The integrators who fit out truck and trailer plants keep asking us for one heavy handling unit, and I want to build it: a six-axis robot arm that rides on a floor track, with its own gripper for chassis sections. Plan on 100 a year. They'll run it three shifts in weld shops, with dust and spatter, and nobody will be gentle with it. It carries 1,000 kg at the flange, gripper included, and reaches 3,253 mm to the wrist centre. The sections weigh up to 350 kg and hang level. Their flanks are 400 mm apart, each with four 45 mm holes, 510 and 890 mm either side of the middle and 120 mm below the top edge. It picks up with the holes 0.6 m off the floor and sets down with them at up to 2 m, the flange at least 2.5 m out from the track's centreline. It must not drop one when power or air fails.

I want 8 m of travel at 2 m/s, a full circle of swing at 60°/s, 50°/s or better on the other axes, half a millimetre repeatability, and 8,000 km before the rails wear out. The track gets a strip of floor 14 m by 1.5 m, on 300 mm of concrete that can be 20 mm out of level. The halls have 6.3 t cranes, and nothing over 7 m long gets through the doors. Customers bring other tools too, so the flange is ISO 9409-1-250-12-M16. Power comes from our standard cabinet: 400 V, one amplifier per motor, 25 A steady and 50 A for seconds. Air is 6 bar.

Works cost should stay near €180,000. We have our own machining, fabrication and assembly halls, and the usual suppliers nearby: electronics houses, forges, moulders, foundries, platers, gear cutters, heat treaters and sheet-metal shops.

**Design reasoning**

**1. What the load does to the arm**

The worst case is 1,000 kg with the arm stretched out level. Upper arm (1,230 mm) and forearm (1,385 mm along, 225 mm offset) put the wrist centre 2.63 m from the shoulder axis J2, which itself stands 620 mm ahead of the swing axis J1. That makes the 3,253 mm. The gripper can put the load's centre another 0.37 m out, so the payload alone asks 9.81 × 3.00 = 29.4 kN·m of J2. The arm's own weight adds about 28 (estimate).

**2. A riser, because of the 2 m fixtures**

With the holes at 2 m, the wrist centre is at 3.58 m, since the gripper's pins hang 1,582 mm below it. Bolted straight to the carriage, the shoulder would be at 1.60 m and the wrist would reach only 2.36 m out. A welded riser lifts the base to 1,240 mm and the shoulder to 2,290 mm, which gives 2.9 m.

**3. Two motors on each big axis**

The 25 A amplifier limits a motor to 53 N·m at 23 A. One such motor would give J2 only 20 kN·m. A larger motor would need another cabinet. So J1, J2 and J3 each have two motors on a common gear. All ten motors share one 174 mm frame in two lengths, which also serves the cost target and spares. Bought cycloidal reducers contain the joint bearings.

- J1: needs about 22,000 kg·m² turned (estimate). It has 25 kN·m rated and 51 peak, and reaches 60°/s in about half a second if the peak torque lasts up to that speed.
- J2: about 36 kN·m beside the balancer, against 40 rated. Its motors get a fan.
- J3: at most 34 kN·m (payload at 1.40 + 0.37 m, and 1,210 kg of forearm and wrist all taken at 1.40 m), against 40.
- J4 and J5: 9.81 kN × 0.37 m = 3.6 kN·m with the load hanging, against 11.5 and 11.4.
- J6: only swings the hanging load; 8.1 kN·m.
- Track: 9.8 kN rated, 19.5 peak, for 8.6 t: 2.3 m/s² at peak.

**4. Springs carry a third of the shoulder's load**

Without help J2 would need 57 kN·m. A third motor would need another amplifier and hold the load by current alone, and a gas cylinder needs its pressure watched. I use three nested steel springs in a trunnion-mounted tube, pulling on a 280 mm crank. With the arm level they give 152 N/mm × 532 mm × 0.258 m = 21 kN·m.

**5. Wrist motors behind the elbow**

Motors at the wrist would need power cables across J4, which turns 360° either way. Instead three motors sit on the forearm's rear plate and drive through nested shafts of 70, 50 and 30 mm. The yoke is a fork: one cheek on the J5 reducer, the other a gear case on a 6016 bearing, so that the J6 gears keep their centre distance. The price is coupling: turning J4 also moves J5 and J6 slightly, and the controller must allow for it.

**6. A full circle that still has a stop**

A fixed stop would take its own width out of the circle. The turret's pin therefore pushes a sliding dog 85 mm either way, which puts the stops at ±182°. A runaway brings 12 kJ and bends the mild dog. J2 and J3 hit soft aluminium bumpers. All are cheap to renew. The 12 kJ leaves out motors still pushing at peak torque; whether dog and bumpers hold then has to be worked out before release, and they must be made stronger if not.

**7. A bed that can be levelled, carried and paid for**

- Doors: two sections, each 6.2 m over its buffer, dowelled at a splice. A rail and a rack length bridge the joint.
- Cost: 200 × 300 × 10 mm hollow sections with narrow seat bars, milled after welding. A cast bed, or beams machined all over, would pay for accuracy where nothing runs.
- Floor: twenty hollow M36 levelling screws with M20 anchors through them, bonded 200 mm deep.
- Rail life: eight size 65 blocks. With the load held straight out to the side, the worst carries about 37 kN (estimate): (253 / (1.2 × 37))³ × 50 km = 9,300 km. Four blocks would carry twice the load and last about 1,200 km.
- End stops: 8.6 t at 2 m/s with the drive pushing is 17.2 + 3.9 = 21 kJ. Two 14.5 kJ hydraulic buffers take it.

**8. Gripping by the holes**

Eight 40 mm pins enter the flanks from outside. Open, their tips clear each flank by 10 mm. The 60 mm shoulders seat after 55 of 60 mm stroke. Friction pads would need 3.43 / (2 × 0.15) = 11 kN a side before any safety factor, and would depend on it. Each 125 mm cylinder pulls (125² − 32²) × π/4 × 0.6 = 6.9 kN. Check valves trap the air if supply fails, and every motor has a spring-closed brake.

**9. Cables and grease**

An energy chain between the beams feeds the carriage. The arm's harness rises through a 130 mm bore in J1. Outside the castings, its power wires lie in closed sleeves or conduit. Gear chambers are sealed. A lubricator feeds the eight blocks and a felt pinion on the rack.

**How it is made**

- Base, turret, arms, wrist and yoke: sand-cast ductile iron. At 100 a year the patterns pay, and cores leave closed, stiff sections. This asks for draft, core openings and machined seats that stand proud.
- Bed, riser and gripper: cut and welded S235, with S355 for the gripper's forks, and accurate faces milled after welding.
- Gears: 16MnCr5, hobbed, case-hardened and ground in the bores. All the gears we make are module 3.
- Drive shafts, pivot pins and stop pins: 42CrMo4, turned or ground.
- Flat covers, tread covers, troughs and trays: cut from sheet or plate, and folded where needed.
- Bought: motors, reducers, mitre gears, guides, racks, buffers, cylinders, connectors.

**Order of assembly and service**

1. Fit the end rails to both bed sections and run the blocks on; splice, level and anchor the bed; add the bridging rails, racks, carriage and riser.
2. Join turret, J1 reducer and base; add the J1 gears and motors.
3. Add the J2 drive, upper arm and balancer. The springs are closed on a press.
4. Build the forearm, bolt it on, then fit shafts, wrist and yoke.
5. Draw in the harness, close the covers, grease, and zero each axis by its gauge holes.
6. Hoist the folded arm by three M24 threads onto the riser, and bolt on the gripper.

Motors come off singly from outside, except the J1 motor under the turret's arch: it comes out through the other one's place, so that one has to come off first.

**Check against the brief**

The changes asked for below aren't in the model that follows yet; they, the ear tests, the costing and the sum for the stops hold up its release.

- 1,000 kg at 3,253 mm: to be confirmed. The motors' torque suffices if the arm's weight is as estimated, J2's with only a tenth in hand, so that weight must be summed from the final model; and the reducers' moment ratings need the supplier's word.
- 350 kg sections: met if the gripper leaves the estimated 380 kg; the first one must be weighed, and may not exceed 650 kg.
- 2.5 m out at 2 m: met, 2.9 m.
- Picking up at 0.6 m: met; the wrist centre is then at 2.18 m, near shoulder height.
- Holding on power or air failure: provided for; to be tested. J2's two brakes must each hold 36,000 / (2 × 474) = 38 N·m, which the motor's maker has yet to confirm. The check valves must sit on the cylinders, lest a burnt hose empty them, and the gripper's valve must vent both hoses in its middle position, or pressure left there can hold the checks open.
- Travel 8 m: met, 8.85 m between buffers.
- Speeds: missed on J2 and J3 in long lifts of the full load outstretched; else to be tested under load. The gearing gives 2 m/s, 60°/s on J1, 50 on J2 and J3, 70 on J4 and J5, 85 on J6, all below 4,000 rpm at the motor. But raising the full load outstretched at 50°/s takes 36 kN·m × 0.87 rad/s = 31 kW, and J2's two motors are rated at 15 kW together, so that move will be slower or brief. So will J3's, at 34 × 0.87 = 30 kW. Question to the buyer: will 19°/s do there (15 kW × 0.8 efficiency / 36 kN·m)?
- Full circle: met, 360° inside the stops.
- Repeatability 0.5 mm: to be tested.
- 8,000 km: missed with the full load always held out diagonally, else to be confirmed. The estimate has the load straight out to the side; held out diagonally, it bears harder on the corner block: about 46 kN (estimate), or 4,800 km. The controller must draw the load in before travel until no block bears over 31 kN, which costs cycle time. Even with 1.5 for shocks instead of 1.2, that gives (253 / (1.5 × 31))³ × 50 km = 8,050 km.
- Floor strip: met, 12.4 × 1.36 m.
- 20 mm out of level: met; there is 30 mm between floor pads and sleepers.
- 300 mm of concrete: the anchors go 200 mm deep; their pull-out strength is to be confirmed.
- Crane: met if the arm's estimated 5.3 t is right.
- Doors: met, 6.2 m.
- Flange: threads, recess and pin met. The rim is 280 mm, short of the standard's 315, so tools must centre in the recess. It must be turned to 315, stepped behind to clear J6's case screws.
- Amplifiers, air: met; each motor has its own amplifier and takes at most 23 A rated and 46 at peak, and the cylinders work at 6 bar.
- Spatter: to be tested; rails and rack lie open. The blocks need metal scrapers, and the rack two brushes with both the drive pinion and the greasing felt between them, so that neither wipes off the grease before it reaches the pinion. The encoder and fan leads, the gripper's hoses, the grease lines and most cables on the carriage lie bare too, and need conduit.
- Three shifts: not shown. The life of gears, reducers and balancer springs, whose stress swings between 230 and 690 MPa, must be calculated from the duty cycle.
- €180,000: not costed; that must be done before any release. The common motor frame, common gear module and hollow-section bed serve it.

Weak spots, all still open:

- Gear flanks run at up to 23 m/s as hobbed and hardened. They must be ground to ISO grade 6, which has to be bought in.
- The gripper's middle lies 0.37 m off the flange axis. Tilted past about 50° (estimate), the load exceeds the 11.4 kN·m at which J5 is rated. The controller must bar such tilts.
- The turret's shoulder webs may see about 190 MPa (estimate), to be measured on the first unit. A crack there drops arm and load, so the webs must first be thickened until a fatigue sum shows the usual margin; that adds weight.
- The forearm's front stop ear may hide a casting void; the first casting gets an ultrasonic test. So must every later one: a broken stop lets the arm run on.

design.py (build123d, millimetres) builds the pieces and their assembly, and ends with product, the parts list, where each made piece names the folder of its shop programs. Its other words: bodies: what moves as one, the first standing still; joins: how the copies of a body hold; joints: a tree, each at 0 in the pose drawn; stops: copies that meet at the end of a range; loops: pins that close a linkage; couples: gears, screws, belts and cables; springs: their two ends; order: each copy with the way it comes from, and how far; show: about six seconds of the product at work; stands: false if it is held, hung or bolted down; mounted: what a wall, door or bench holds; carries: the load of its use; yearly: how many are made in a year; spec: the ratings, loads, sizes and flows of such a product; drives: what moves each axis; tools: tool points with their payload; harnesses: wires and cables with their ends, holds and runs, cut to length. Part 1 of 6:

FILE: design.py
"""Heavy six-axis robot (1,000 kg payload, 3,253 mm reach, twin motors on J1 to J3) on a floor track, with a frame gripper."""
import functools
import math
from bisect import bisect
from collections import namedtuple
from itertools import accumulate

from build123d import *


# ---- Axes
SHOULDER_OUT, SHOULDER_UP = 620, 1050
UPPER_ARM, ELBOW_UP, FOREARM, TOOL_FACE = 1230, 225, 1385, 440
SWING, ARM_RISE, FOREARM_DIP, GRIPPER_TURN = -18, 36, 12, -2
J1_RANGE, J2_RANGE, J3_RANGE = (-182, 182), (-12, 137), (-114, 150)  # swing, rise and bend from stop to stop; the controller keeps 2 degrees inside

# ---- Metric threads: coarse pitch, clearance hole, head diameter and socket of ISO 4762
PITCH = {3: 0.5, 4: 0.7, 5: 0.8, 6: 1, 8: 1.25, 10: 1.5, 12: 1.75, 14: 2, 16: 2, 20: 2.5, 24: 3, 36: 4}
CLEAR = {3: 3.4, 4: 4.5, 5: 5.5, 6: 6.6, 8: 9, 10: 11, 12: 13.5, 14: 15.5, 16: 17.5, 20: 22}
HEAD = {3: (5.5, 2.5), 4: (7, 3), 5: (8.5, 4), 6: (10, 5), 8: (13, 6), 10: (16, 8), 12: (18, 10), 14: (21, 12), 16: (24, 14), 20: (30, 17)}
# Socket screws are grade 12.9 and hexagon bolts 10.9. All go in with thread locker, which also seals those that reach a grease chamber.
LEAD_IN, DRAFT = 1, 2
EDGE_BREAK = 0.3  # on all cut edges, before coating: by the cutter round faced plates, else by hand; left off the solids
PLAY, SPIGOT_PLAY, BUSH_FIT, BUSH_PLAY = 0.04, 0.12, 0.09, 0.24  # on the diameter; a pressed bush closes in by its fit
BEARING_FIT = 0.01  # shafts k5, the idler and the tube wheels M6, other seats JS6: a C3 bearing keeps some clearance
DOWEL, GAUGE_HOLE, SPOT_FACE = (12, 40), (6, 8), 3  # diameter and length; diameter and depth; the stock that a spot face takes off a casting
DIAMOND_LAND = 2  # the second pin of a pair bears on two lands, so the holes' distance may be out by a hundredth of its diameter
CORD, GROOVE, GASKET, LIP = 3, (4.3, 2.3), (1, 0.8), 1.2  # O-ring cord, its groove's width and depth (23% squeeze); flat gasket, free and fitted; a shaft seal's lip

# ---- Track
SECTION, TRACK_START, FEET, OVERRUN = 5655, -2650, 10, 240  # two sections, whose beams run on past the rails for the buffers
FOOT_PITCH = 2 * SECTION / FEET
BEAM_X, BEAM_Z, BEAM = 400, 80, (200, 300, 10, 20)  # width, height, wall, corner
CROSS_TUBE, CROSS_TUBE_LENGTH = (200, 60, 10, 20), 2 * BEAM_X - BEAM[0]
SLEEPER, JACK_X, JACK_THREAD = (1340, 220, 30), 605, (36, 1.5)
JACK, FLOOR_PAD = (95, 15, 55), (150, 20)  # thread length, head, across flats; diameter, height
ANCHOR, ANCHOR_DEPTH = (20, 160), 200  # thread and length above the floor; the length that is bonded into the concrete is left off
GUSSET, GUSSET_Y = (150, 270, 12), 80  # a gusset runs up to the beam's top corner, where the flange backs the wall
SEAT_BAR, SKIM, FACING = (150, 30), 5, 3  # milled off after welding: SKIM beside the reference shoulder of a rail or a block, and FACING from a whole plate
SEAT_TOP = BEAM_Z + BEAM[1] + SEAT_BAR[1]
RAIL_X, RAIL_HOLES = 365, [(0, 150 * (k + 0.5)) for k in range(-19, 19)]
RAIL_JOINT, RAIL_GAP = 900, 0.2  # from a section's middle: a third rail bridges the splice, so rails butt only where one milled seat carries both
END_RAIL, BRIDGE_RAIL = SECTION / 2 + RAIL_JOINT, SECTION - 2 * RAIL_JOINT
END_RAIL_HOLES = [(x, y + END_RAIL / 2 - RAIL_JOINT) for x, y in RAIL_HOLES if y < RAIL_JOINT]
BRIDGE_RAIL_HOLES = [(x, side * (SECTION / 2 - y)) for side in (-1, 1) for x, y in RAIL_HOLES if y > RAIL_JOINT]
RACK_MODULE, RACK_TEETH, RACK_SIZE, RACK_X, TRACK_PINION = 4, 160, 40, 481, 30  # RACK_X: the pitch line
RACKS, RACK_LENGTH, RACK_HOLE_X, RACK_HOLE_PITCH = 5, RACK_TEETH * RACK_MODULE * math.pi, -21, SECTION / 45  # the third bridges the splice; a screw to ten teeth
RACK_HOLES, RACK_SEAT_HOLES = ([(RACK_HOLE_X, RACK_HOLE_PITCH * (k - (count - 1) / 2)) for k in range(count)] for count in (16, 15))
FELT_PINION, FELT_Y = 18, -720  # teeth; it greases the rack's flanks
SWITCH, SWITCH_HOLES, SWITCH_AT = (40, 54, 35), [(0, -18), (0, 18)], (-RACK_X - RACK_HOLE_X, -1005)  # under the carriage
CAM, CAM_HOLES, M8_SINK = (30, 260, 45), [(0, side * RACK_HOLE_PITCH / 2) for side in (-1, 1)], (15, 9)  # the switch passes 5 above it, and is sure to 16
CAM_Y = [TRACK_START + k * RACK_HOLE_PITCH for k in (1, 73)]  # they trip it 30 before the buffers, and give the track its zero
TRACK_MIDDLE, TROUGH_Z = TRACK_START + SECTION, BEAM_Z + CROSS_TUBE[1]
TROUGH, TREAD = (190, 2 * FOOT_PITCH - 4, 100, 4), (400, 2 * FOOT_PITCH - 4, 40, 4)  # width, length, height, sheet
TROUGH_HOLES, TREAD_HOLES = ([(x, y * FOOT_PITCH / 2) for x in (-w, w) for y in (-1, 1)] for w in (75, 150))
TROUGH_SLOT, TREAD_X, BEARER = (110, 440, 40), 97, (380, BEAM[1] - CROSS_TUBE[1] - TREAD[3], 12)
CHAIN, CHAIN_HOLES = (130, 75, 91), [(-45, -42), (-45, 42)]  # width, height, link
CHAIN_X, CHAIN_END_Y, CHAIN_ANCHOR_Y = -203, 150, -400  # its end on the carriage, and on the middle trough
TRAY, TRAY_LIP, TRAY_START, TRAY_BEARERS = (170, 2400, 30, 4), (130, 50, 15), 2760, (-1080, 0, 1080)  # it carries the chain's upper run; lip: width, length, angle
TRAY_HOLES, TRAY_BEARER = [(x, y) for x in (-35, 35) for y in TRAY_BEARERS], (170, 110, 12)  # width, arch, plate
# 8,600 kg at 2 m/s, with the drive still pushing, are 21 kJ: two hydraulic buffers take them at 62 kN each, and the end plate at 130 MPa
END_PLATE, BUFFER_Z = (1040, 560, 40), 535
BUFFER, BUFFER_STROKE, BUFFER_FLANGE, BUFFER_HOLES = (108, 270, 290), 200, (140, 20), 111  # diameter, length before and behind the flange
NUT_PLATE = 12  # welded to thin sheet where it takes screws
SPLICE, SPLICE_HOLES = (480, 200, 12), [(side * x, y) for side in (-1, 1) for x in (50, 130, 210) for y in (-70, 70)]
SPLICE_DOWELS, WEDGE = [(side * x, 0) for side in (-1, 1) for x in (90, 210)], (160, 250)  # a levelling wedge stands under each joint
Guide = namedtuple("Guide", "rail_w rail_h block_w block_l height holes screw rail_screw")
TRACK_GUIDE, JAW_GUIDE = Guide(63, 53, 126, 272, 90, (76, 120), 16, 16), Guide(34, 29, 70, 112, 55, (50, 50), 8, 8)  # ISO 12090-1 sizes 65 long and 35

# ---- Carriage and riser
CARRIAGE, CARRIAGE_Z = (1200, 2400, 60 - FACING), SEAT_TOP + TRACK_GUIDE.height - SKIM
CARRIAGE_TOP = CARRIAGE_Z + CARRIAGE[2]
TRAVEL = tuple(TRACK_MIDDLE + side * (SECTION + OVERRUN - BUFFER[1] - CARRIAGE[1] / 2) for side in (-1, 1))
CHAIN_RADIUS, CHAIN_BEND = (CARRIAGE_Z - TROUGH_Z - TROUGH[3] - CHAIN[1]) / 2 - 2, CHAIN_END_Y + TRAVEL[0] - 30
TRAY_Z = CARRIAGE_Z - CHAIN[1] - 2.5 - TRAY[3]
BLOCKS = [(x, y) for x in (-RAIL_X, RAIL_X) for y in (-720, -240, 240, 720)]
DRIVE_AT = (RACK_X + RACK_MODULE * TRACK_PINION / 2, -900)
DRIVE_PLATE, DRIVE_PLATE_HOLES, GEARBOX_PILOT, GEARBOX_HOLES, GEARBOX_HEIGHT = (330, 290, 25), [(x, y) for x in (-170, 20) for y in (-122, 122)], 160, 160, 290
RISER, RISER_WALL, RISER_FOOT, RISER_TOP, BASE_Z = 1020, 20, (1160, 35 - FACING), (1070, 50 - FACING), 1240
RISER_HEIGHT = BASE_Z - RISER_TOP[1] - CARRIAGE_TOP - RISER_FOOT[1]
RISER_HOLES = [(x, y) for x in (-548, 548) for y in (-480, -240, 0, 240, 480)]
BASE_DOWEL, BASE_DOWELS = (20, 50), [(-400, -400), (400, 400)]
JUNCTION_BOX, JUNCTION_AT = (380, 210, 380), (90, -880)
AIR_BOX, AIR_BOX_AT = (300, 210, 400), (-350, 940)  # on the riser's front wall: x, z
LUBRICATOR_AT, LUBRICATOR_STAND = (-470, 1080), (180, 90, 480, 6)
BLOCK_PORT, PORT_SEAL, FITTING = 110, 11, 22  # a block's top port from its middle, and the bore of its O-ring
GREASE_PORTS, RACK_OILER = [(x, y - math.copysign(BLOCK_PORT, y)) for x, y in BLOCKS], (RACK_X + RACK_MODULE * FELT_PINION / 2, FELT_Y)

# ---- Servo motors of 174 mm frame in two lengths, and the spur gears
MOTOR, MOTOR_BODY, MOTOR_CAP, MOTOR_PILOT, MOTOR_HOLES = 174, 305, 95, 114.3, 141.4
SHORT_MOTOR_BODY = 230  # J4 to J6
POWER_SOCKET, ENCODER_SOCKET = (20, -107, -35), (20, -86, 40)  # from the end of the body
POWER_BOXES = {MOTOR_BODY: (56, 40), SHORT_MOTOR_BODY: (44, 23)}  # terminal box, and its socket: M40 for 6 mm2, M23 for 4
SHAFT, KEY = 30, (8, 7, 28, 4, 3.3)  # DIN 6885 key: width, height, length, depth in shaft and in hub
SPLINE = (6, 28, 34, 7)  # ISO 14, where two motors drive one shaft: count, minor, major, width
SPLINE_PLAY = (0.4, 0.08)  # it centres on the minor diameter; the shaft's major is a11 and its width d10
MODULE, PINION, WHEEL, CENTRE_GEAR, CROSS_GEAR, BACKLASH = 3, 24, 52, 168, 84, 0.15
MESH = MODULE * (PINION + WHEEL) / 2
PINION_FACE, WHEEL_FACE, WHEEL_BOSS, PINION_HUB = 35, 32, 4, 56
WHEEL_LENGTH = WHEEL_FACE + 2 * WHEEL_BOSS
PINION_START, PINION_END, J5_PINION_END, J4_PINION_END = 6, 68, 105, 165  # from the motor's face
MOTOR_PLATE = 30
BEVEL_MODULE, SMALL_BEVEL, LARGE_BEVEL = 4, 22, 36
BEARING_6006, BEARING_6010, BEARING_6014, BEARING_6205, BEARING_6706 = (30, 55, 13), (50, 80, 16), (70, 110, 20), (25, 52, 15), (30, 37, 4)
BEARING_6204, BEARING_6016 = (20, 47, 14), (80, 125, 22)
JOURNAL, JOURNAL_WASHER = (25, 38, 3, 7), (11, 26, 3)  # it carries the J4 pinion's far end: pilot length, flange diameter and thickness, shoulder
CIRCLIP = {25: (23.9, 1.2, 31), 30: (28.6, 1.5, 38), 50: (47, 2, 60)}  # DIN 471, by shaft: groove, thickness, outside

# ---- Cycloidal reducers: output face at z = 0, input side toward +z
Reducer = namedtuple("Reducer", "flange pilot output length flange_from flange_to case_ring output_ring sun ratio")
J1 = Reducer(770, 640, 560, 210, 120, 190, (705, 24, 20), (480, 18, 20), 200, 42.83)
J2 = Reducer(670, 540, 470, 215, 130, 195, (610, 24, 20), (330, 24, 20), 60, 219)
J3 = Reducer(560, 460, 380, 160, 85, 140, (510, 24, 16), (290, 24, 20), 60, 219)
J4 = Reducer(410, 350, 325, 120, 20, 80, (380, 16, 12), (290, 20, 16), 100, 156)
J5 = Reducer(370, 300, 260, 105, 35, 90, (335, 16, 12), (210, 16, 16), 40, 156)
J6 = Reducer(330, 270, 230, 90, 15, 80, (302, 20, 10), (195, 15, 14), 40, 201)
SPIGOT, CASE_WALL = 6, 28  # depth of a link's pilot bore over a reducer's output; the case round its pin ring
J4_COVER, J4_INLET = (320, 12), 45  # the J4 unit is closed on its input side, and holds its own grease
OUTLETS, OUTLET_WAY = {J1: 90, J2: 0, J3: 270, J4: 225, J5: 0, J6: 90}, 6  # new grease goes in at the gears, and drives the old through the discs and out here: angle, bore
FACE_SEALS = {J2: 489, J4: 220}  # bores of the grooves under the J2 motor cover and the wrist body

# ---- Base
BASE, BASE_FLANGE, BASE_TOP, BASE_CEILING = 1030, 55, 160, 120
BASE_HOLES = [(sx * x, sy * y) for sx in (-1, 1) for sy in (-1, 1) for x, y in ((455, 350), (350, 455))]
BASE_RELIEF, BASE_FOOT, BASE_FEET = 4, 196, [(x, y) for x in (-408, 408) for y in (-408, 408)]
TUNNEL, PANEL, PANEL_Y, PANEL_Z = (600, 185), (550, 160, 4), -530, 95
TUNNEL_FOOT, TUNNEL_Y = (TUNNEL[0], 200), PANEL_Y + 103
PANEL_HOLES = [(x, y) for x in (-262, 262) for y in (-60, 0, 60)]
SOCKETS, SOCKET_CUTOUT, SOCKET_SCREWS = [-90 + 60 * k for k in range(6)], (36, 66), (32, 83)  # EN 175301-801 size 10B
BATTERY_X, BATTERY_HOLES, BOARD, BOARD_HOLES = -185, [(0, -62), (0, 62)], (70, 60, 1.6), (60, 50)
PIPE, PIPE_FLANGE, PIPE_RING, PIPE_GROOVE = (150, 130, 380), (210, 10), (185, 4, 8), 60  # outside, bore, length

# ---- Turret
TURRET_D, TURRET_RIM, TURRET_DECK, CHAMBER_TOP = 1160, 390, 485, 455
TURRET_SEAT = BASE_TOP + J1.flange_to
CHEEK_INNER, CHEEK_D, CHEEK_PILOT = -20, 700, 30
SHOULDER_ROWS = [(415, -490, 520, -480, 120, 2.5, -110), (480, -485, 560, -470, 70, 2.5, -110), (580, -465, 680, -410, 10, 2.7, -110), (690, -430, 780, -315, -30, 3, -115),
                 (810, -390, 800, -240, -70, 3.5, -130), (960, -350, 720, -190, -114, 4, -143), (1130, -310, 600, -174, -116, 4, -145)]
ARCH_WEB = [(120, 980), (300, 980), (335, 1230), (240, 1125, 120), (120, 1125)], [(130, -150), (285, -150), (340, -120), (340, -75), (300, -75)]  # side view and plan of a web
NOSE_WEB = [(700, 615), (880, 820), (700, 820)], [(690, -195), (890, -120), (890, -95), (690, -75)]  # with the arch's, it blends the shoulder into the cheek's rim
IDLER_OUT, IDLER_ANGLE = MODULE * (CENTRE_GEAR + WHEEL) / 2, -75
IDLER_AT = (IDLER_OUT * math.cos(math.radians(IDLER_ANGLE)), IDLER_OUT * math.sin(math.radians(IDLER_ANGLE)))
IDLER_FACE, CENTRE_GEAR_Z, CENTRE_GEAR_FACE = 70, 412, 30
IDLER_SPACER, IDLER_SHOULDER, IDLER_FLOAT = 40, 49, 0.1  # the gear's shoulder lies between its bearings, and rests on the lower one
IDLER_SEATS = (BEARING_6006[2] + IDLER_FLOAT, IDLER_FACE - BEARING_6006[2] - IDLER_SPACER)  # depths from above and from below
J1_PLATE, J1_PLATE_HOLES, J1_PLATE_DOWELS = (410, 240), [(x, y) for x in (-145, -70, 70, 145) for y in (-105, 105)], [(-108, -105), (108, 105)]
J1_BOSS, J1_GASKET, J1_POCKET = 28, (6, 5, 20), (176, 96)  # the gasket free, fitted and wide; the pocket at the idler and at the pinions
PIVOT_X, PIVOT_Z, BALANCER_Y, TRUNNION, TOWER = -250, 1060, 160, 262, 80
TOWER_FACE, TOWER_WEB = TRUNNION + 5 + TOWER, 54
PIN, PIN_FLANGE, PIN_RING = 70, (125, 14), (100, 4, 8)
GREASE_WAY = (5.5, 94)  # a trunnion pin's cross hole, and its depth below the flange
PIPE_SEAL = (150, 180, 15)
J2_COVER, J2_COVER_RING, J2_COVER_SPIGOT = 90, (514, 12, 10), (J2.pilot - 2 * CASE_WALL, 448, 4)  # the spigot centres it in the reducer: outside, bore, length
FAN, FAN_HOLES = (150, 110, 250), [(-88, 0), (88, 0)]
J1_FAN_AT, J1_FAN_Z, J2_FAN_Y = (-106, -345), 590, 148
WELL, GUARD = (-170, -45, 222, 1020), (548, 690)  # left, middle, right, top; inner radius, top
TRANSPORT_HOLES = [(-50, 550), (50, 550)]  # in the breast wall, for the bracket that locks J1 in transit; its screws stay in them
BRACKET_BOSS, BRACKET_HOLES = 36, [(0, -65), (0, 65)]  # beside the well, for the user's equipment; screws blank them

# ---- Balancer, along z from its trunnions
CRANK, CRANK_ANGLE = 280, 84
BALANCER_D, BALANCER_WALL, BALANCER_REAR, BALANCER_FRONT, BALANCER_CAP = 480, 18, -480, 370, 50
CAP_PILOT, CAP_RING, REAR_HOLE, REAR_RING = 426, (453, 12, 12), 160, (200, 6, 10)
ROD, ROD_THREAD, ROD_LENGTH, ROD_END = 70, (56, 2), 797, 140
SPRING_PLATE, SPRING_BOSS, NUT_POCKET, NUT_SEAT = (420, 25), 75, 120, 30
GUIDE, GUIDE_RING = (100, 320, 150, 24), (126, 4, 10)  # seat, length, flange, flange thickness
# Two greased bushes 256 apart carry the rod, the plate and the springs' weight: 4.5 kN or 1.1 MPa at most, with the arm upright.
ROD_BUSH, WIPER, GUIDE_CHAMBER, GUIDE_GALLERY = (ROD + 0.1, 80, 60), 7, 76, 14  # the nipple feeds a gallery behind the front wiper, and the bushes' grooves lead on from there
GUIDE_SEATS = (WIPER + GUIDE_GALLERY + ROD_BUSH[2], WIPER + ROD_BUSH[2])  # depths from the front and from the rear
GIRTH_BAND = (-55, 30, 3)  # z, width, height
BUSH, LIFTING_BOSSES, BREATHER = (85, 40), (-50, 300), (12, 50, 40)  # the breather's thread, diameter and height
Spring = namedtuple("Spring", "outer wire coils free step")
# The springs are of peeled bar, shot-peened and preset: 152 N/mm together, and 21 kN m with the arm level.
# With the curvature factor they work between 230 MPa (arm upright) and 690 (level), and reach 755 at the stop.
SPRINGS = OUTER_SPRING, MIDDLE_SPRING, INNER_SPRING = Spring(414, 40, 7, 990, -10), Spring(312, 32, 9.5, 990, 0), Spring(226, 24, 13.75, 990, 10)
SPRING_PLAY, CAP_SEAT, SEAT_CORNER = 3, 15, 2  # each stands on a step of its own, 11 from the next spring: the plate centres its inside and the cap its outside, with this play a side
PIN_X = SHOULDER_OUT + CRANK * math.cos(math.radians(ARM_RISE + CRANK_ANGLE))
PIN_Z = SHOULDER_UP + CRANK * math.sin(math.radians(ARM_RISE + CRANK_ANGLE))
BALANCER_SPAN, BALANCER_TILT = math.hypot(PIN_X - PIVOT_X, PIN_Z - PIVOT_Z), math.degrees(math.atan2(PIN_Z - PIVOT_Z, PIN_X - PIVOT_X))
SPRING_SEAT = BALANCER_SPAN - ROD_END - ROD_LENGTH - SPRING_BOSS
SPRING_LENGTH = BALANCER_FRONT + CAP_SEAT - SPRING_SEAT

# ---- Upper arm
ARM_ROWS = [(0, 14, 286, -262, 262, 4, 0), (190, 16, 292, -228, 250, 4, 0), (400, 106, 392, -160, 205, 3.6, 0), (620, 224, 505, -138, 190, 3.4, 0),
            (860, 336, 566, -165, 182, 3.4, 0), (1060, 388, 576, -198, 200, 3.8, 0), (1230, 392, 576, -212, 212, 4, 0)]
HUB_D, HUB_WIDE, HUB_FLOOR, HUB_OPENING, HUB_RING = 560, 300, 40, 368, (396, 8, 6)
ELBOW_Y, ELBOW_D, ELBOW_WIDE, ELBOW_OPENING, ELBOW_RING = 380, 456, 210, 330, (358, 8, 6)
ARM_WALL, LUG_D, LUG_INNER, COVER_SHEET, COVER_RIM, HEAD_SEAT = 26, 170, 200, 6, 12, 33
SCOOP, SCOOP_AT = 272, (460, BALANCER_Y, 420)  # a hollow in the arm's back clears the balancer's cap until 4 degrees past the rear stop
CRANK_AT = (CRANK * math.cos(math.radians(CRANK_ANGLE)), CRANK * math.sin(math.radians(CRANK_ANGLE)))

# ---- Forearm, from the point of its axis above J3; rows: x, down and up, near and far
FOREARM_REAR, FOREARM_WALL, J4_OUTPUT = -205, 18, FOREARM - 300
FOREARM_FRONT = J4_OUTPUT - J4.flange_to
FOREARM_ROWS = [(-195, -228, 272, -190, 190, 4, 0), (-60, -244, 254, -191, 191, 3.3, 0), (120, -262, 226, -192, 192, 2.6, 0), (300, -262, 204, -191, 191, 2.2, 0),
                (480, -212, 194, -190, 190, 2.1, 0), (720, -192, 192, -190, 190, 2, 0), (975, -198, 198, -198, 198, 2, 0)]
J3_PAD, J3_MOTOR_Y = (430, 196), -212
REAR_PLATE, REAR_OPENING, REAR_SEAL = (388, 470, 90), 330, 347
REAR_PLATE_HOLES = [(x, y) for x, w in ((215, 50), (185, 140), (-60, 176), (-170, 140), (-218, 50)) for y in (-w, w)]
WRIST_MOTOR_ANGLES = {"J4": 180, "J5": 52, "J6": -52}  # round the forearm from its top
REAR_DOWELS = [(110, -172), (-125, 160)]
J5_TUBE, J4_TUBE = (50, 5.5), (70, 8)  # outside, wall
BULKHEAD, BULKHEAD_BOSS, BULKHEAD_SEAL = (-45, 20), (150, 78, 36), (70, 90, 10)  # it closes the wrist gears' chamber: x, thickness; diameter, bore, length
JOURNAL_BOSS, JOURNAL_SEAT = 68, 29  # on the bulkhead, for the J4 pinion's outboard bearing: diameter; depth of its bore
J3_TUNNEL, J3_POCKET, J3_CAP, CHAMBER_WALL = 172, (120, 58), 7, 10  # the J3 gears' chamber: bore; width, depth
J3_ANVIL_WAY = 46  # through the J3 carrier: an anvil backs the input shaft while its bearing is pressed on, and a cap then closes it
STEADY_X = 580  # a bearing between the J6 shaft and the J5 tube puts their first whirl near 3,000 rpm; they run at 1,820 at most
STEADY_RING = (39.3, 35, 10)  # a rubber ring beds it in the tube's drawn bore: outside, bore, width
WRIST_MOTOR_X = FOREARM_REAR - MOTOR_PLATE
J6_SHAFT_SPAN, J5_SHAFT_SPAN, J4_SHAFT_SPAN = (WRIST_MOTOR_X + 17, FOREARM - 35), (WRIST_MOTOR_X + 86, FOREARM - 84), (WRIST_MOTOR_X + 149, J4_OUTPUT - J4.length - 10)

# ---- Wrist, from its centre
J5_OUTPUT_Y, J6_OUTPUT, WRIST_FLANGE, WRIST_SIDE, WRIST_BOLT_SEAT = -265, 410, 30, 100, 258
WRIST_ROWS = [(-280, -128, 120, -116, 116, 2.2, 0), (-200, -108, 98, -102, 102, 2.5, 0), (-110, -100, 90, -97, 97, 3, 0), (0, -96, 86, -96, 96, 3.5, 0)]
CROSS_DROP = MODULE * (CROSS_GEAR + WHEEL) / 2
CARTRIDGE, CARTRIDGE_FLANGE, CARTRIDGE_RING, CARTRIDGE_NOSE, CARTRIDGE_GROOVE = 100, (136, 10), (118, 14, 8), BEARING_6016[0], 84
BEVEL_SEAT, CROSS_WHEEL = (34, 68), 154  # from the apex of a mitre pair
QUILL, QUILL_FLANGE, QUILL_RING = (96, 172), (140, 12), (120, 4, 8)
YOKE_D, YOKE_FACE, YOKE_SINK, YOKE_EYE, YOKE_RING = 350, -332, 18, 170, (302, 4, 10)
YOKE_NECK, YOKE_BRIDGE = (290, 66), 200  # the neck's width and thickness; the width over J6
GEAR_CASE, GEAR_CASE_FLOOR, GEAR_CASE_TOP, CASE_SEAL = (148, 97), (121, 131), 210, (80, 100, 10)
CASE_BOSS = (150, 155)  # the gear case is the yoke's second cheek: a 6016 in this boss carries it on the upper cartridge's nose. Diameter, top
CASE_EYE = CARTRIDGE_NOSE + 1  # the lower cartridge's nose passes the case's foot freely
CASE_DOWEL, CASE_DOWELS = (8, 40), [(side * CARTRIDGE_RING[0] / 2, 0) for side in (-1, 1)]  # from the yoke through the cartridge's flange: they keep the case's bearing on the J5 axis
CASE_PORTS = [(60, -90), (-35, CROSS_DROP + 50)]  # grease inlet and outlet in the cover, with the mesh between them
FLANGE_D, FLANGE_PILOT, FLANGE_RING = 280, 160, (250, 12, 16)  # ISO 9409-1-250-12-M16
COUNTERBORE, FLANGE_SINK = 26, 15

# ---- Stops of J1 to J3. They bear the drives' peak torque; an overrun at speed deforms the dog or a bumper, which is then replaced
# J1 brings 12 kJ with the rated load: the mild dog bends 30 degrees at 24 kN m. J2 brings 7 kJ and J3 4: a bumper of pure aluminium yields at 300 kN, and is upset by 17 or 11 mm.
STOP_PIN, STOP_BOSS, J1_PIN_OUT = (70, 190), 124, 45  # a pin is shrunk half way into its boss; the turret's is shorter, and meets the dog near its top
BUMPER, BUMPER_STUD = (60, 50), (12, 30, 12)  # the stud's thread and length, and how far it stands in the bumper
J1_STOP_RADIUS, J1_STOP_ANGLE = 430, 135  # the turret's pin pushes a dog along its guide, so that J1 has more than a turn
DOG, DOG_FOOT, DOG_PLAY = (70, 180), (160, 100, 35), 0.6
DOG_GUIDE, DOG_GUIDE_HOLES = (330, 170, 60), [(x, y) for x in (-135, -45, 45, 135) for y in (-68, 68)]
DOG_TRAVEL = round(J1_STOP_RADIUS * math.sin(math.radians(J1_RANGE[1] - 180)) + (STOP_PIN[0] + DOG[0]) / 2)
J2_STOP_RADIUS, HUB_LUG, HUB_LUG_AT = 320, (90, 66, 240, 355), (45, 42)  # two lugs on the hub: thickness, width, root and tip radius
STOP_CORE, STOP_CORE_AT = 56, (440, -112, 725)  # the turret's block and the upper arm's lug are cored from within
J3_STOP_RADIUS, ARM_LUG = 355, (110, 130, 55)  # two pins on the forearm meet one lug on the upper arm: length, height, half its thickness
J3_STOP_LEAD = math.degrees(math.asin((ARM_LUG[2] + BUMPER[1] + STOP_PIN[0] / 2) / J3_STOP_RADIUS))

# ---- Gripper, from the tool face
ADAPTER, PEDESTAL = (290, 25), (194, 12, 180)
DECK, DECK_AT, DECK_WINDOWS = (640, 2100, 12), (-150, 330), [(560, 600), (-710, 300)]  # windows: y, length
FRAME_TUBE, FRAME_CROSS_Y = (160, 180, 6, 12), (-950, -470, 170, 950)
FRAME_TOP = -ADAPTER[1] - PEDESTAL[2] - DECK[2]
TIE, TIE_Y, CYLINDER_TIE = (640, 100, 25), (-600, 620), (440, 180, 20)
JAW_X, JAW_STROKE, JAW_RAIL_HOLES = 250, 60, [(0, 80 * (k - 3.5)) for k in range(8)]
JAW_BLOCK_X, JAW_SHOE = (-120, 10), (-160, 60, 565)  # two blocks on each rail take a leg's moment; the shoe's inner and outer x, and inner y
JAW_BAR, JAW_LEG, LEG_LENGTH, LEG_Y = (80, 1520, 25), (100, 100, 6, 12), 280, 700
LEG_TAIL, LEG_MITRE = 250, 60  # the leg runs on down the fork's neck, and its walls taper out as ribs: a grip brings no weld over 35 MPa
FORK, FORK_PIN, FORK_WASHER = (520, 430, 20), (60, 40, 90), (21, 60, 4)
CYLINDER, CYLINDER_Y, CYLINDER_HOLES = (150, 170), 150, (110, 146)
CYLINDER_BORE, CYLINDER_ROD = 125, 32  # 6.9 kN at 6 bar holds the work and a jaw with the gripper on its side
COUPLER, ROD_STUD = (40, 50), (12, 18)  # a floating coupler keeps side loads off the rod; the thread at each of its ends
VALVE_AT, VALVE_HOLES = (200, 60), [(0, -65), (0, 65)]
SENSOR, SENSOR_HOLES = (170, 90, 190), [(-45, 130), (45, 130)]  # it hangs over the deck's near edge, and finds the work

# ---- Holes by which the castings are bolted down for machining; they stay as drains and vents, or are plugged
BASE_DRAINS, VENTS, FLOOR_VENTS, PLATE_VENTS = (380, (-30, 10, 50, 90, 180, 215)), (190, 4, 10), (160, 6, 10), (146, 6, 10)
FOREARM_RIB, RIB_HOLES = (600, 16, 260), (148, (55, 140, 165, 195, 220, 250, 280, 305))  # x, thickness, bore; the holes pass the bulkhead too
DECK_DRAINS, SHOULDER_HOLES = (415, range(20, 161, 20)), [(x, 1080) for x in (-60, 30, 120, 210)] + [(-25, 725), (15, 725), (-25, 765), (-25, 805)]
J3_PLUGS, WRIST_PLUGS, WRIST_SIDE_PLUGS, YOKE_PLUGS = [(-130, -130), (10, -140), (110, -140), (60, -185)], (60, 70), (160, 3, 10), [(-20, -15), (20, -15), (0, 25)]
GATE_FLAT = 5  # where a gate is milled off

# ---- Threads for swivel hoist rings. The turret's three take the whole arm, folded; the links hang from theirs with their spigots' axes level
Hoist = namedtuple("Hoist", "thread boss places")
TURRET_HOIST = Hoist(24, 60, [(PIVOT_X, BALANCER_Y + side * (TOWER_FACE - TOWER / 2), PIVOT_Z + 96) for side in (-1, 1)] + [(SHOULDER_OUT, -95, SHOULDER_UP + CHEEK_D / 2 + 4)])
UPPER_ARM_HOIST, FOREARM_HOIST = Hoist(16, 44, [(580, 284, 196)]), Hoist(16, 44, [(130, 50, 228)])

# ---- Cable clamps: bore, screw spacing, width, thread, and the depth to which the screws are sunk
Clamp = namedtuple("Clamp", "bore span width screw sunk", defaults=[0])
CLAMPS = {"Main": Clamp(61, 80, 30, 8, 12), "Trunk": Clamp(38, 66, 30, 8), "Arm": Clamp(42, 66, 30, 8), "Hose": Clamp(23, 36, 20, 6), "Conduit": Clamp(20.5, 30, 20, 6), "Motor": Clamp(30, 44, 24, 6), "Small": Clamp(14, 30, 20, 6)}
MAIN_CLAMP, TRUNK_CLAMP, ARM_CLAMP, HOSE_CLAMP, CONDUIT_CLAMP, MOTOR_CLAMP, SMALL_CLAMP = CLAMPS.values()
CABLE_ARM, CABLE_ARM_AT, CABLE_ARM_RISE, CABLE_ARM_HOLES = (870, 120, 20), (-170, 880), 38, (80, 70)  # length, width, plate; x and z on the far tower
CONDUIT_ARM, CONDUIT_ARM_AT = (96, 58, 375, 8), (470, 210, 56)  # width, foot, reach, plate: holds the elbow's loop parallel to J3
GLAND = (60, 88)  # hole in the cover, screw spacing


# ---- Lofted bodies
def section_half(x, y0, y1, high, n, mid, slope):
    """Thirteen even points on the half section that rises by high from mid, and its tangents there. n: 2 an ellipse, 4 nearly square; slope: the draft."""
    y, half = (y0 + y1) / 2, (y1 - y0) / 2
    lean = min(slope * abs(high), 0.6 * half)
    turns = [k * math.pi / 400 for k in range(401)]
    rise = [abs(math.sin(t)) ** (2 / n) if 0 < k < 400 else 0 for k, t in enumerate(turns)]
    fine = [Vector(x, y + (half - lean * r) * math.copysign(abs(math.cos(t)) ** (2 / n), math.cos(t)), mid + high * r) for t, r in zip(turns, rise)]
    run = [0, *accumulate((b - a).length for a, b in zip(fine, fine[1:]))]
    places = [(bisect(run, s := run[-1] * k / 12) - 1, s) for k in range(1, 12)]
    points = [fine[0], *(fine[i] + (fine[i + 1] - fine[i]) * ((s - run[i]) / (run[i + 1] - run[i])) for i, s in places), fine[-1]]
    return points, [Vector(0, -lean, side * high).normalized() * (run[-1] / 12) for side in (1, -1)]


def rounded(row, depth):
    """Rows that close the end row as a barrel about y."""
    x, y0, y1, z0, z1, n, mid = row
    return [(x - depth * (1 - math.sqrt(1 - f * f)), y0, y1, mid + (z0 - mid) * f, mid + (z1 - mid) * f, n, mid) for f in (1, 0.99, 0.97, 0.93, 0.87, 0.8, 0.7, 0.6, 0.5, 0.4, 0.3, 0.2, 0.12)]


def even(rows):
    """Rows at even steps, on curves that pass through the given ones and never overshoot them."""
    steps = [math.hypot(b[0] - a[0], max(abs(v - u) for u, v in zip(a[1:5], b[1:5]))) for a, b in zip(rows, rows[1:])]
    rates = [[(v - u) / h for u, v in zip(a, b)] for a, b, h in zip(rows, rows[1:], steps)]
    slopes = [rates[0], *([2 * p * q / (p + q) if p * q > 0 else 0 for p, q in zip(a, b)] for a, b in zip(rates, rates[1:])), rates[-1]]
    out, count = [], min(max(round(sum(steps) / 15), 20), 40)
    for i in range(count):
        s, k = i * sum(steps) / (count - 1), 0
        while k < len(steps) - 1 and s > steps[k]:
            s, k = s - steps[k], k + 1
        t, h = s / steps[k], steps[k]
        out.append([(1 + 2 * t) * (1 - t) ** 2 * a + t * (1 - t) ** 2 * h * p + t * t * (3 - 2 * t) * b + t * t * (t - 1) * h * q for a, b, p, q in zip(rows[k], rows[k + 1], slopes[k], slopes[k + 1])])
    return out


def neighbours(rows):
    return [(rows[max(k - 1, 0)], row, rows[min(k + 1, len(rows) - 1)]) for k, row in enumerate(rows)]


def body(rows, wall=0, past=1, barrel=0, at=Plane.XY, facets=False):
    """A smooth solid along x through rows (x, y0, y1, z0, z1, n, mid), drafted from mid. With wall: the room inside, which runs past both ends. barrel rounds the far end."""
    if wall:
        rows = [[row[0], *(row[i] + wall * math.hypot(1, (b[i] - a[i]) / (b[0] - a[0])) * (1 if i % 2 else -1) for i in range(1, 5)), *row[5:]] for a, row, b in neighbours(rows)]
        rows[0][0] -= past
        rows[-1][0] += past
    wires = []
    for a, (x, y0, y1, z0, z1, n, mid), b in neighbours(even(rows[:-1] + rounded(rows[-1], barrel) if barrel else rows)):
        slope = math.tan(math.radians(1.5)) * min(math.hypot(1, max(abs(b[1] - a[1]), abs(b[2] - a[2])) / (b[0] - a[0])), 4)
        halves = [section_half(x, y0, y1, z - mid, n, mid, slope) for z in (z1, z0)]
        wires.append(at * (Wire.make_polygon(halves[0][0] + halves[1][0][-2:0:-1]) if facets else Wire([Edge.make_spline(*half, parameters=list(range(13)), scale=False) for half in halves])))
    return Solid.make_loft(wires[:-3:5] + wires[-1:], True) if facets else Solid.make_loft(wires)


# ---- Features
CUT = Mode.SUBTRACT
TO_X, FROM_X, TO_Y, FROM_Y, DOWN = Rot(0, 90, 0), Rot(0, -90, 0), Rot(-90, 0, 0), Rot(90, 0, 0), Rot(180, 0, 0)  # where a feature's z points


def polar(radius, degrees):
    return radius * math.cos(math.radians(degrees)), radius * math.sin(math.radians(degrees))


def ring(bolts):
    return [polar(bolts[0] / 2, 360 * (k + 0.5) / bolts[1]) for k in range(bolts[1])]


def corners(x, y=None):
    return [(sx * x / 2, sy * (y or x) / 2) for sx in (-1, 1) for sy in (-1, 1)]


def spots(frame, points, z=0):
    return [frame * Pos(x, y, z) for x, y in points]


def output_holes(unit):
    return ring(unit.output_ring)


def outline(points):
    """A face through corners (x, y) or rounded corners (x, y, radius)."""
    ends = []
    for k, p in enumerate(points):
        here, before, after = (Vector(*q[:2]) for q in (p, points[k - 1], points[(k + 1) % len(points)]))
        if len(p) == 2:
            ends.append((here, None, here))
            continue
        a, b = (before - here).normalized(), (after - here).normalized()
        half = math.acos(a.dot(b)) / 2
        ends.append((here + a * p[2] / math.tan(half), here + (a + b).normalized() * p[2] * (1 / math.sin(half) - 1), here + b * p[2] / math.tan(half)))
    edges = []
    for (start, middle, end), following in zip(ends, ends[1:] + ends[:1]):
        edges += [Edge.make_three_point_arc(start, middle, end)] if middle is not None else []
        edges += [Edge.make_line(end, following[0])] if (end - following[0]).length > 1e-6 else []
    face = Face(Wire(edges))
    return face if face.normal_at().Z > 0 else -face


class Outline(BaseSketchObject):
    def __init__(self, points, mode=Mode.ADD):
        super().__init__(outline(points), mode=mode)


class Turned(BasePartObject):
    """A profile of (radius, z) or (radius, z, fillet) revolved about z."""

    def __init__(self, profile, mode=Mode.ADD):
        super().__init__(Solid.revolve(outline(profile).rotate(Axis.X, 90), 360, Axis.Z), mode=mode)


class Drum(Turned):
    """A round or a tube from z0 to z1, with broken outer edges if edge is given."""

    def __init__(self, d, z0, z1, bore=0, edge=0, mode=Mode.ADD):
        rim = [(d / 2 - edge, z0), (d / 2, z0 + edge), (d / 2, z1 - edge), (d / 2 - edge, z1)] if edge else [(d / 2, z0), (d / 2, z1)]
        super().__init__([(bore / 2, z0), *rim, (bore / 2, z1)], mode)


class Seat(Turned):
    """A bore below z = 0 with a lead-in."""

    def __init__(self, d, depth):
        super().__init__([(0, 0), (0, -depth), (d / 2, -depth), (d / 2, -LEAD_IN), (d / 2 + LEAD_IN, 0)], CUT)


class Drilled(Drum):
    def __init__(self, d, depth):
        super().__init__(d, -depth, 0, mode=CUT)


class Tapped(Turned):
    """A blind thread below z = 0, with its core hole three pitches deeper."""

    def __init__(self, d, depth):
        core, floor = (d - PITCH[d]) / 2, -depth - 3 * PITCH[d]
        super().__init__([(0, 0), (0, floor - 0.6 * core), (core, floor), (core, -depth), (d / 2, -depth), (d / 2, 0)], CUT)


class Reamed(Turned):
    """A blind hole below z = 0, which ends in the drill's point."""

    def __init__(self, d, depth):
        super().__init__([(0, 0), (0, -depth - 0.3 * d), (d / 2, -depth), (d / 2, 0)], CUT)


class Slab(BasePartObject):
    """A rectangle with round corners from z0 to z1, narrowing toward z1 by draft."""

    def __init__(self, x, y, z0, z1, r=0, draft=0, mode=Mode.ADD):
        face = outline([(sx * x / 2, sy * y / 2, r)[:3 if r else 2] for sx, sy in ((1, 1), (-1, 1), (-1, -1), (1, -1))]).translate((0, 0, z0))
        way = Vector(0, 0, z1 - z0)
        super().__init__(Solid.extrude_taper(face if z1 > z0 else -face, way, draft) if draft else Solid.extrude(face, way), mode=mode)


class Teeth(BasePartObject):
    """An involute spur gear from z0 to z1, 20 degrees, with a tooth on +x."""

    def __init__(self, module, count, z0, z1):
        flank, edges = tooth_flank(module, count), []
        at = lambda k, i, side: Vector(*polar(flank[i][0], 360 * k / count + side * flank[i][1]), z0)
        for k in range(count):
            edges += [Edge.make_line(at(k, 0, -1), at(k, 1, -1)), Edge.make_three_point_arc(*(at(k, i, -1) for i in (1, 2, 3))), Edge.make_line(at(k, 3, -1), at(k, 3, 1)),
                      Edge.make_three_point_arc(*(at(k, i, 1) for i in (3, 2, 1))), Edge.make_line(at(k, 1, 1), at(k, 0, 1)), Edge.make_line(at(k, 0, 1), at(k + 1, 0, -1))]
        super().__init__(Solid.extrude(Face(Wire(edges)), Vector(0, 0, z1 - z0)))


def tooth_flank(module, count, backlash=BACKLASH):
    """Radius and half the tooth's angle at the root, the start of the involute, its middle and the tip."""
    pitch = module * count / 2
    base = pitch * math.cos(math.radians(20))
    involute = lambda r: math.tan(math.acos(base / r)) - math.acos(base / r)
    half = lambda r: math.degrees((math.pi * module / 2 - backlash) / (2 * pitch) + involute(pitch) - involute(max(r, base)))
    start = max(base, pitch - module)
    return [(r, half(r)) for r in (pitch - 1.25 * module, start, 0.55 * start + 0.45 * (pitch + module), pitch + module)]


def keyway(d, z0, z1):
    """In a hub, on +x."""
    with Locations(((d / 2 + KEY[4]) / 2, 0)):
        Slab(d / 2 + KEY[4], KEY[0], z0, z1, mode=CUT)


def spline_outline(play=(0, 0)):
    """The teeth of the spline as a star, with one on +x."""
    count, major, wide = SPLINE[0], SPLINE[2] - play[0], SPLINE[3] - play[1]
    tip = math.degrees(math.asin(wide / major))
    return [polar(r, 360 * k / count + angle) for k in range(count) for r, angle in ((major / 2, -tip), (major / 2, tip), (wide, 180 / count))]


def spline_at(z0, z1, mode=Mode.ADD, play=(0, 0)):
    with BuildSketch(Plane.XY.offset(z0)) as star:
        Outline(spline_outline(play))
    extrude(star.sketch, z1 - z0, mode=mode)


def face_groove(face, bore):
    with Locations(face):
        Drum(bore + 2 * GROOVE[0], -GROOVE[1], 0, bore=bore, mode=CUT)


def shaft_groove(d, z):
    Drum(d + 1, z, z + GROOVE[0], bore=d - 2 * GROOVE[1], mode=CUT)


def key_place(d, z):
    return Pos(d / 2 - KEY[3], 0, z) * TO_X


def key_at(place, mode=Mode.ADD):
    """A round-ended key, or its seat."""
    with BuildSketch(Plane(place)) as slot:
        SlotOverall(KEY[2], KEY[0])
    extrude(slot.sketch, KEY[1], mode=mode)


def hexagon(across, z0, z1, mode=Mode.ADD):
    with BuildSketch(Plane.XY.offset(z0)) as flats:
        RegularPolygon(across / 2, 6, major_radius=False)
    extrude(flats.sketch, z1 - z0, mode=mode)


def clearance_holes(frame, points, thread, depth):
    with Locations(*spots(frame, points)):
        Drilled(CLEAR[thread], depth)


def tapped_holes(frame, points, thread, depth, through=False):
    with Locations(*spots(frame, points)):
        (Drilled if through else Tapped)(thread, depth)


def dowel_holes(frame, points, size=DOWEL):
    with Locations(*spots(frame, points)):
        Reamed(size[0], size[1] / 2 + 2)


def gauge_holes(faces):
    """A two-pin gauge bridges a joint by one such hole in each link, and sets the axis to its zero."""
    with Locations(*[face * up(2) for face in faces]):
        Reamed(GAUGE_HOLE[0], GAUGE_HOLE[1] + 2)


def stop_seats(pins=(), bumpers=()):
    for face in pins:
        with Locations(face):
            Seat(STOP_PIN[0], STOP_PIN[1] / 2)
    for face in bumpers:
        tapped_holes(face, [(0, 0)], BUMPER_STUD[0], 23)


def hoist_bosses(hoist, mode=Mode.ADD):
    deep = 2.5 * hoist.thread
    with Locations(*hoist.places):
        Turned([(0, 0), (0, -deep), (hoist.boss / 2 + 2, -deep), (hoist.boss / 2, 0)], mode)


def hoist_threads(hoist):
    with Locations(*hoist.places):
        Tapped(hoist.thread, 1.5 * hoist.thread)


def motor_seats(frame, points, depth):
    with Locations(*spots(frame, points)):
        Seat(MOTOR_PILOT, depth)
    tapped_holes(frame, [(x + u, y + v) for x, y in points for u, v in corners(MOTOR_HOLES)], 12, 20)


def clamp_holes(clamp):
    return [(0, -clamp.span / 2), (0, clamp.span / 2)]


def clamp_pad(clamp, depth, mode=Mode.ADD, draft=DRAFT):
    spread = 2 * depth * math.tan(math.radians(draft))
    Slab(clamp.width + 10 + spread, clamp.span + 30 + spread, -depth, 0, 8 + spread / 2, draft, mode)


def clamp_threads(faces, clamp, depth=0):
    for face in faces:
        tapped_holes(face, clamp_holes(clamp), clamp.screw, depth or 2 * clamp.screw + 2, through=bool(depth))


def gate_flat(place, z0, z1):
    """Milled into a casting's edge, which looks along +x of place."""
    with Locations(place * Pos(10 - GATE_FLAT, 0)):
        Slab(20, 180, z0, z1, 9.99, mode=CUT)


def up(z):
    return Pos(0, 0, z)


def turn(degrees):
    return Rot(0, 0, degrees)


def rise(degrees):
    return Rot(0, -degrees, 0)


def box_tube(size, length):
    """EN 10219 hollow section along z, centred."""
    w, h, wall, r = size
    with BuildPart() as tube:
        with BuildSketch():
            RectangleRounded(w, h, r)
            RectangleRounded(w - 2 * wall, h - 2 * wall, r - wall, mode=CUT)
        extrude(amount=length / 2, both=True)
    return tube.part


def round_cover(bolts, gland=False):
    with BuildPart() as cover:
        Drum(bolts[0] + 2 * COVER_RIM, 0, COVER_SHEET)
        clearance_holes(up(COVER_SHEET), ring(bolts), bolts[2], COVER_SHEET)
        if gland:
            Drum(GLAND[0], 0, COVER_SHEET, mode=CUT)
            tapped_holes(up(COVER_SHEET), GLAND_HOLES, 6, COVER_SHEET, through=True)
    return cover.part


# ---- Mounting faces, each in its casting's own frame, z out of the metal
PAIR, GLAND_HOLES = [(-MESH, 0), (MESH, 0)], [(-GLAND[1] / 2, 0), (GLAND[1] / 2, 0)]
BEAM_FACE, PANEL_FACE = Pos(BEAM[0] / 2, 0, 0) * TO_X, Pos(0, PANEL_Y, PANEL_Z) * FROM_Y
BASE_CLAMP = Pos(0, -295, 78) * DOWN * Rot(0, 0, 90)
TURRET_CLAMPS = [Pos(215, 260, 570) * Rot(0, 0, 50), Pos(88, -119, WELL[3]) * DOWN * Rot(0, 0, 90)]
CABLE_ARM_FACE = Pos(CABLE_ARM_AT[0], BALANCER_Y + TOWER_FACE - TOWER + 12 + TOWER_WEB, CABLE_ARM_AT[1]) * TO_Y * Rot(0, 0, -CABLE_ARM_RISE)
CABLE_ARM_CLAMPS = [Pos(600, 0, CABLE_ARM[2]), Pos(815, 130, CABLE_ARM[2]) * Rot(0, 0, 85)]
J2_CLAMP = Pos(-160, -135, J2_COVER) * Rot(0, 0, -20)
FLANK_CLAMPS = [Pos(x, 197, z) * TO_Y for x, z in ((330, 115), (-130, 135))]
CONDUIT_ARM_FACE = Pos(CONDUIT_ARM_AT) * TO_Y
CONDUIT_ARM_FOOT, CONDUIT_ARM_CLAMP = Pos(0, CONDUIT_ARM[1] - 20) * Rot(0, 0, 90), up(CONDUIT_ARM[2] - 25) * FROM_Y * Rot(0, 0, 90)
TOP_CLAMPS, J3_CLAMP = [Pos(x, 0, 212) for x in (480, 860)], Pos(-60, -170, -375) * FROM_Y
WRIST_CLAMP = Pos(0, 60, GEAR_CASE_TOP + GASKET[1] + COVER_SHEET + NUT_PLATE) * Rot(0, 0, 90)
TOOL_CLAMP, JAW_CLAMP, GREASE_CLAMP = (Pos(at) * Rot(0, 0, 90) for at in ((-40, 60, DECK[2]), (185, 290, DECK[2]), (-270, 900, CARRIAGE[2])))

SENSOR_FACE, SENSOR_CLAMP = Pos(-30, -DECK[1] / 2, DECK[2]), Pos(230, -560, DECK[2]) * Rot(0, 0, 90)
BASE_EARTH, CARRIAGE_EARTH = Pos(265, -480, TUNNEL[1]), Pos(-380, -950, CARRIAGE[2])
CEILING_EARTH, HUB_EARTH = Pos(130, -290, BASE_CEILING) * DOWN, Pos(-115, HUB_FLOOR + SPOT_FACE, 0) * TO_Y
CHAIN_END, CHAIN_ANCHOR, LUBRICATOR_CLAMP = Pos(CHAIN_X, CHAIN_END_Y) * Rot(0, 0, 90) * DOWN, Pos(0, CHAIN_ANCHOR_Y, TROUGH[3]) * Rot(0, 0, 90), Pos(-200, 800) * Rot(0, 0, 150)
J1_FACE, TRANSPORT_FACE = up(TURRET_SEAT) * DOWN, Pos(0, -GUARD[0] - 16) * FROM_Y
J1_MOTOR_FACE = Pos(*IDLER_AT, TURRET_DECK) * Rot(0, 0, -90)  # out of the mill's reach, so bosses are ground to one level and reamed in a jig on the J1 seat
J1_FAN_FACE, BRACKET_FACE = Pos(*J1_FAN_AT, J1_FAN_Z) * Rot(0, 0, 90), Pos(-227, -342, 640) * Rot(51, 0, 0)
J2_FACE = Pos(SHOULDER_OUT, -J2.flange_from, SHOULDER_UP) * FROM_Y
TOWER_FACES = [Pos(PIVOT_X, BALANCER_Y - TOWER_FACE, PIVOT_Z) * FROM_Y, Pos(PIVOT_X, BALANCER_Y + TOWER_FACE, PIVOT_Z) * TO_Y]
HUB_FACE, HUB_BACK = Pos(0, -SPIGOT, 0) * FROM_Y, Pos(0, HUB_WIDE, 0) * TO_Y
ELBOW_FACE, ELBOW_BACK = Pos(UPPER_ARM, ELBOW_Y - SPIGOT, 0) * FROM_Y, Pos(UPPER_ARM, ELBOW_Y + ELBOW_WIDE, 0) * TO_Y
LUG_FACE = Pos(CRANK_AT[0], HUB_WIDE, CRANK_AT[1]) * TO_Y
J3_FACE, J3_MOTOR_FACE = Pos(0, ELBOW_Y - J3.flange_to, -ELBOW_UP) * TO_Y, Pos(0, J3_MOTOR_Y, -ELBOW_UP) * FROM_Y
J4_FACE, REAR_FACE, J3_FLOOR = Pos(FOREARM_FRONT, 0, 0) * TO_X, Pos(FOREARM_REAR, 0, 0) * FROM_X, J3_FACE * up(J3.flange_to - J3.length - 3)
WRIST_FACE = Pos(J4_OUTPUT - FOREARM - SPIGOT, 0, 0) * FROM_X
J5_FACE, WRIST_SIDE_FACE = Pos(0, J5_OUTPUT_Y + J5.flange_to, 0) * FROM_Y, Pos(0, WRIST_SIDE, 0) * TO_Y
YOKE_INNER, YOKE_OUTER = Pos(0, J5_OUTPUT_Y + SPIGOT, 0) * TO_Y, Pos(0, YOKE_FACE, 0) * FROM_Y
J6_FACE, YOKE_SIDE_FACE = up(J6.flange_to - J6_OUTPUT) * DOWN, Pos(0, WRIST_SIDE, -CROSS_DROP) * TO_Y
J3_PLUG_FACE, WRIST_PLUG_FACE, YOKE_PLUG_FACE = Pos(0, -170, -ELBOW_UP) * FROM_Y, Pos(104, 0) * TO_X, up(71 - CROSS_DROP)
YOKE_INLET, JOURNAL_FACE = Pos(71, 45, -CROSS_DROP) * TO_X, Pos(WRIST_MOTOR_X + J4_PINION_END + JOURNAL[3], 0, -MESH) * FROM_X
TRUNNION_FACES = [Pos(0, -TRUNNION, 0) * FROM_Y, Pos(0, TRUNNION, 0) * TO_Y]
BULKHEAD_FACE, RIB_SPOTS = Pos(BULKHEAD[0], 0, 0) * FROM_X, [polar(RIB_HOLES[0], angle) for angle in RIB_HOLES[1]]
DOG_FACE, J1_PIN_FACE = turn(J1_STOP_ANGLE - 90) * Pos(0, J1_STOP_RADIUS, BASE_TOP + SPIGOT), Pos(*polar(-J1_STOP_RADIUS, J1_STOP_ANGLE), TURRET_SEAT + 2) * DOWN
HUB_LUG_X = HUB_LUG_AT[0] - HUB_LUG[0] / 2 + (J2_STOP_RADIUS - HUB_LUG[2]) * math.tan(math.radians(DRAFT))
J2_BUMPERS = [Pos(SHOULDER_OUT, 0, SHOULDER_UP) * rise(end) * Pos(HUB_LUG_X, HUB_LUG_AT[1], side * J2_STOP_RADIUS) * rise(90 - side * DRAFT) * turn(90 - side * 90) * up(BUMPER[1]) * DOWN
              for end, side in zip(J2_RANGE, (-1, 1))]  # x points away from the axis
J3_PIN_FACES = [Pos(0, ELBOW_Y - J3.flange_to - 2, -ELBOW_UP) * rise(180 + end + side * J3_STOP_LEAD) * Pos(J3_STOP_RADIUS, 0) * TO_Y for end, side in zip(J3_RANGE, (-1, 1))]
ARM_LUG_AT = (UPPER_ARM - polar(J3_STOP_RADIUS, J3_STOP_LEAD)[0], ELBOW_Y - 75)
ARM_LUG_MIDDLE = Pos(ARM_LUG_AT) * Pos(BUMPER[0] / 2 + 5 - ARM_LUG[0] / 2, ARM_LUG[1] / 2 - BUMPER[0] / 2 - 3)
J3_BUMPERS = [Pos(ARM_LUG_AT) * side * up(ARM_LUG[2]) for side in (Location(), DOWN)]
# Gauge holes: each pair lies in one plane with J1 at zero, the upper arm upright, the forearm level and the flange looking down
J2_GAUGE = 20  # above the axis
GAUGES = {"Base": [Pos(481, 0, 90) * TO_X],
          "Turret": [Pos(TURRET_D / 2 - 1, 0, TURRET_RIM + 14) * TO_X, Pos(SHOULDER_OUT + CHEEK_D / 2, -75, SHOULDER_UP + J2_GAUGE) * TO_X],
          "Upper arm": [Pos(J2_GAUGE, HUB_LUG_AT[1], -HUB_LUG[3]) * DOWN, Pos(UPPER_ARM, ELBOW_Y + 50, ELBOW_D / 2)],
          "Forearm": [J3_FACE * Pos(-J3.flange / 2, 0, -18) * FROM_X, Pos(FOREARM_FRONT - 20, 0, J4.flange / 2)],
          "Wrist body": [WRIST_FACE * Pos(J4.output / 2 + 10, 0, -14) * TO_X, Pos(0, J5_OUTPUT_Y + J5.flange_to + 14, J5.flange / 2)],
          "Yoke": [Pos(0, J5_OUTPUT_Y - 25, YOKE_D / 2), J6_FACE * Pos(-J6.flange / 2, 0, -10) * FROM_X],
          "Tool flange": [Pos(-FLANGE_D / 2, 0, 15) * FROM_X]}
WRIST_MOTORS = {axis: polar(MESH, angle) for axis, angle in WRIST_MOTOR_ANGLES.items()}
GEAR_COVER_HOLES = [polar(GEAR_CASE[0] - 8, a) for a in (0, 180, 240, 300)] + [(x, y + CROSS_DROP) for x, y in (polar(GEAR_CASE[1] - 7, a) for a in (10, 90, 170))]


# ---- Castings: each has a skin, the rooms that cores leave in it, and its machined seats
@functools.cache
def base_skin():
    with BuildPart() as skin:
        Slab(BASE, BASE, 0, BASE_FLANGE, 90, DRAFT)
        fillet(skin.edges().group_by(Axis.Z)[-1], 8)
        Turned([(0, 20), (495, 20), (470, 150, 40), (310, 156, 8), (J1.output / 2 + 14, BASE_TOP + SPIGOT), (0, BASE_TOP + SPIGOT)])
        for angle in (45, 135):  # ribs to the corners
            with BuildSketch(Plane.XZ.rotated((0, 0, angle))):
                Outline([(-650, 40), (650, 40), (640, 70, 20), (440, 148), (-440, 148), (-640, 70, 20)])
            rib = extrude(amount=22, both=True, mode=Mode.PRIVATE)
            with Locations(Rot(0, 0, angle)):
                drafted = Slab(1400, 40, 30, 160, draft=DRAFT, mode=Mode.PRIVATE)
            add(rib & drafted)
        with Locations((0, TUNNEL_Y)):
            Slab(*TUNNEL_FOOT, 0, TUNNEL[1], 12, DRAFT)
        with Locations(DOG_FACE):
            Slab(DOG_GUIDE[0] + 14, DOG_GUIDE[1] + 14, BASE_FLANGE - 15 - BASE_TOP - SPIGOT, 0, 24, DRAFT)
        with Locations(PANEL_FACE):
            Slab(PANEL[0] - 6, PANEL[1] - 8, -20, 0, 6)
        Slab(2 * BASE, 2 * BASE, -1, BASE_RELIEF, mode=CUT)
        with Locations(*BASE_FEET):
            Slab(BASE_FOOT, BASE_FOOT, BASE_RELIEF, 0, 80, 10)
    return skin.part


@functools.cache
def base_room():
    with BuildPart() as room:
        Turned([(0, BASE_RELIEF - 1), (462, BASE_RELIEF - 1), (462, BASE_RELIEF + 1), (442, BASE_CEILING, 25), (0, BASE_CEILING)])
        with Locations(PANEL_FACE):
            Slab(500, 130, -150, 1, 15)
        with Locations(DOG_FACE * up(-BASE_TOP - SPIGOT)):
            Slab(DOG_GUIDE[0] - 40, DOG_GUIDE[1] - 40, BASE_FLANGE, BASE_CEILING - 2, 30)
        with Locations(BASE_CLAMP):
            clamp_pad(TRUNK_CLAMP, 50, CUT)
    return room.part
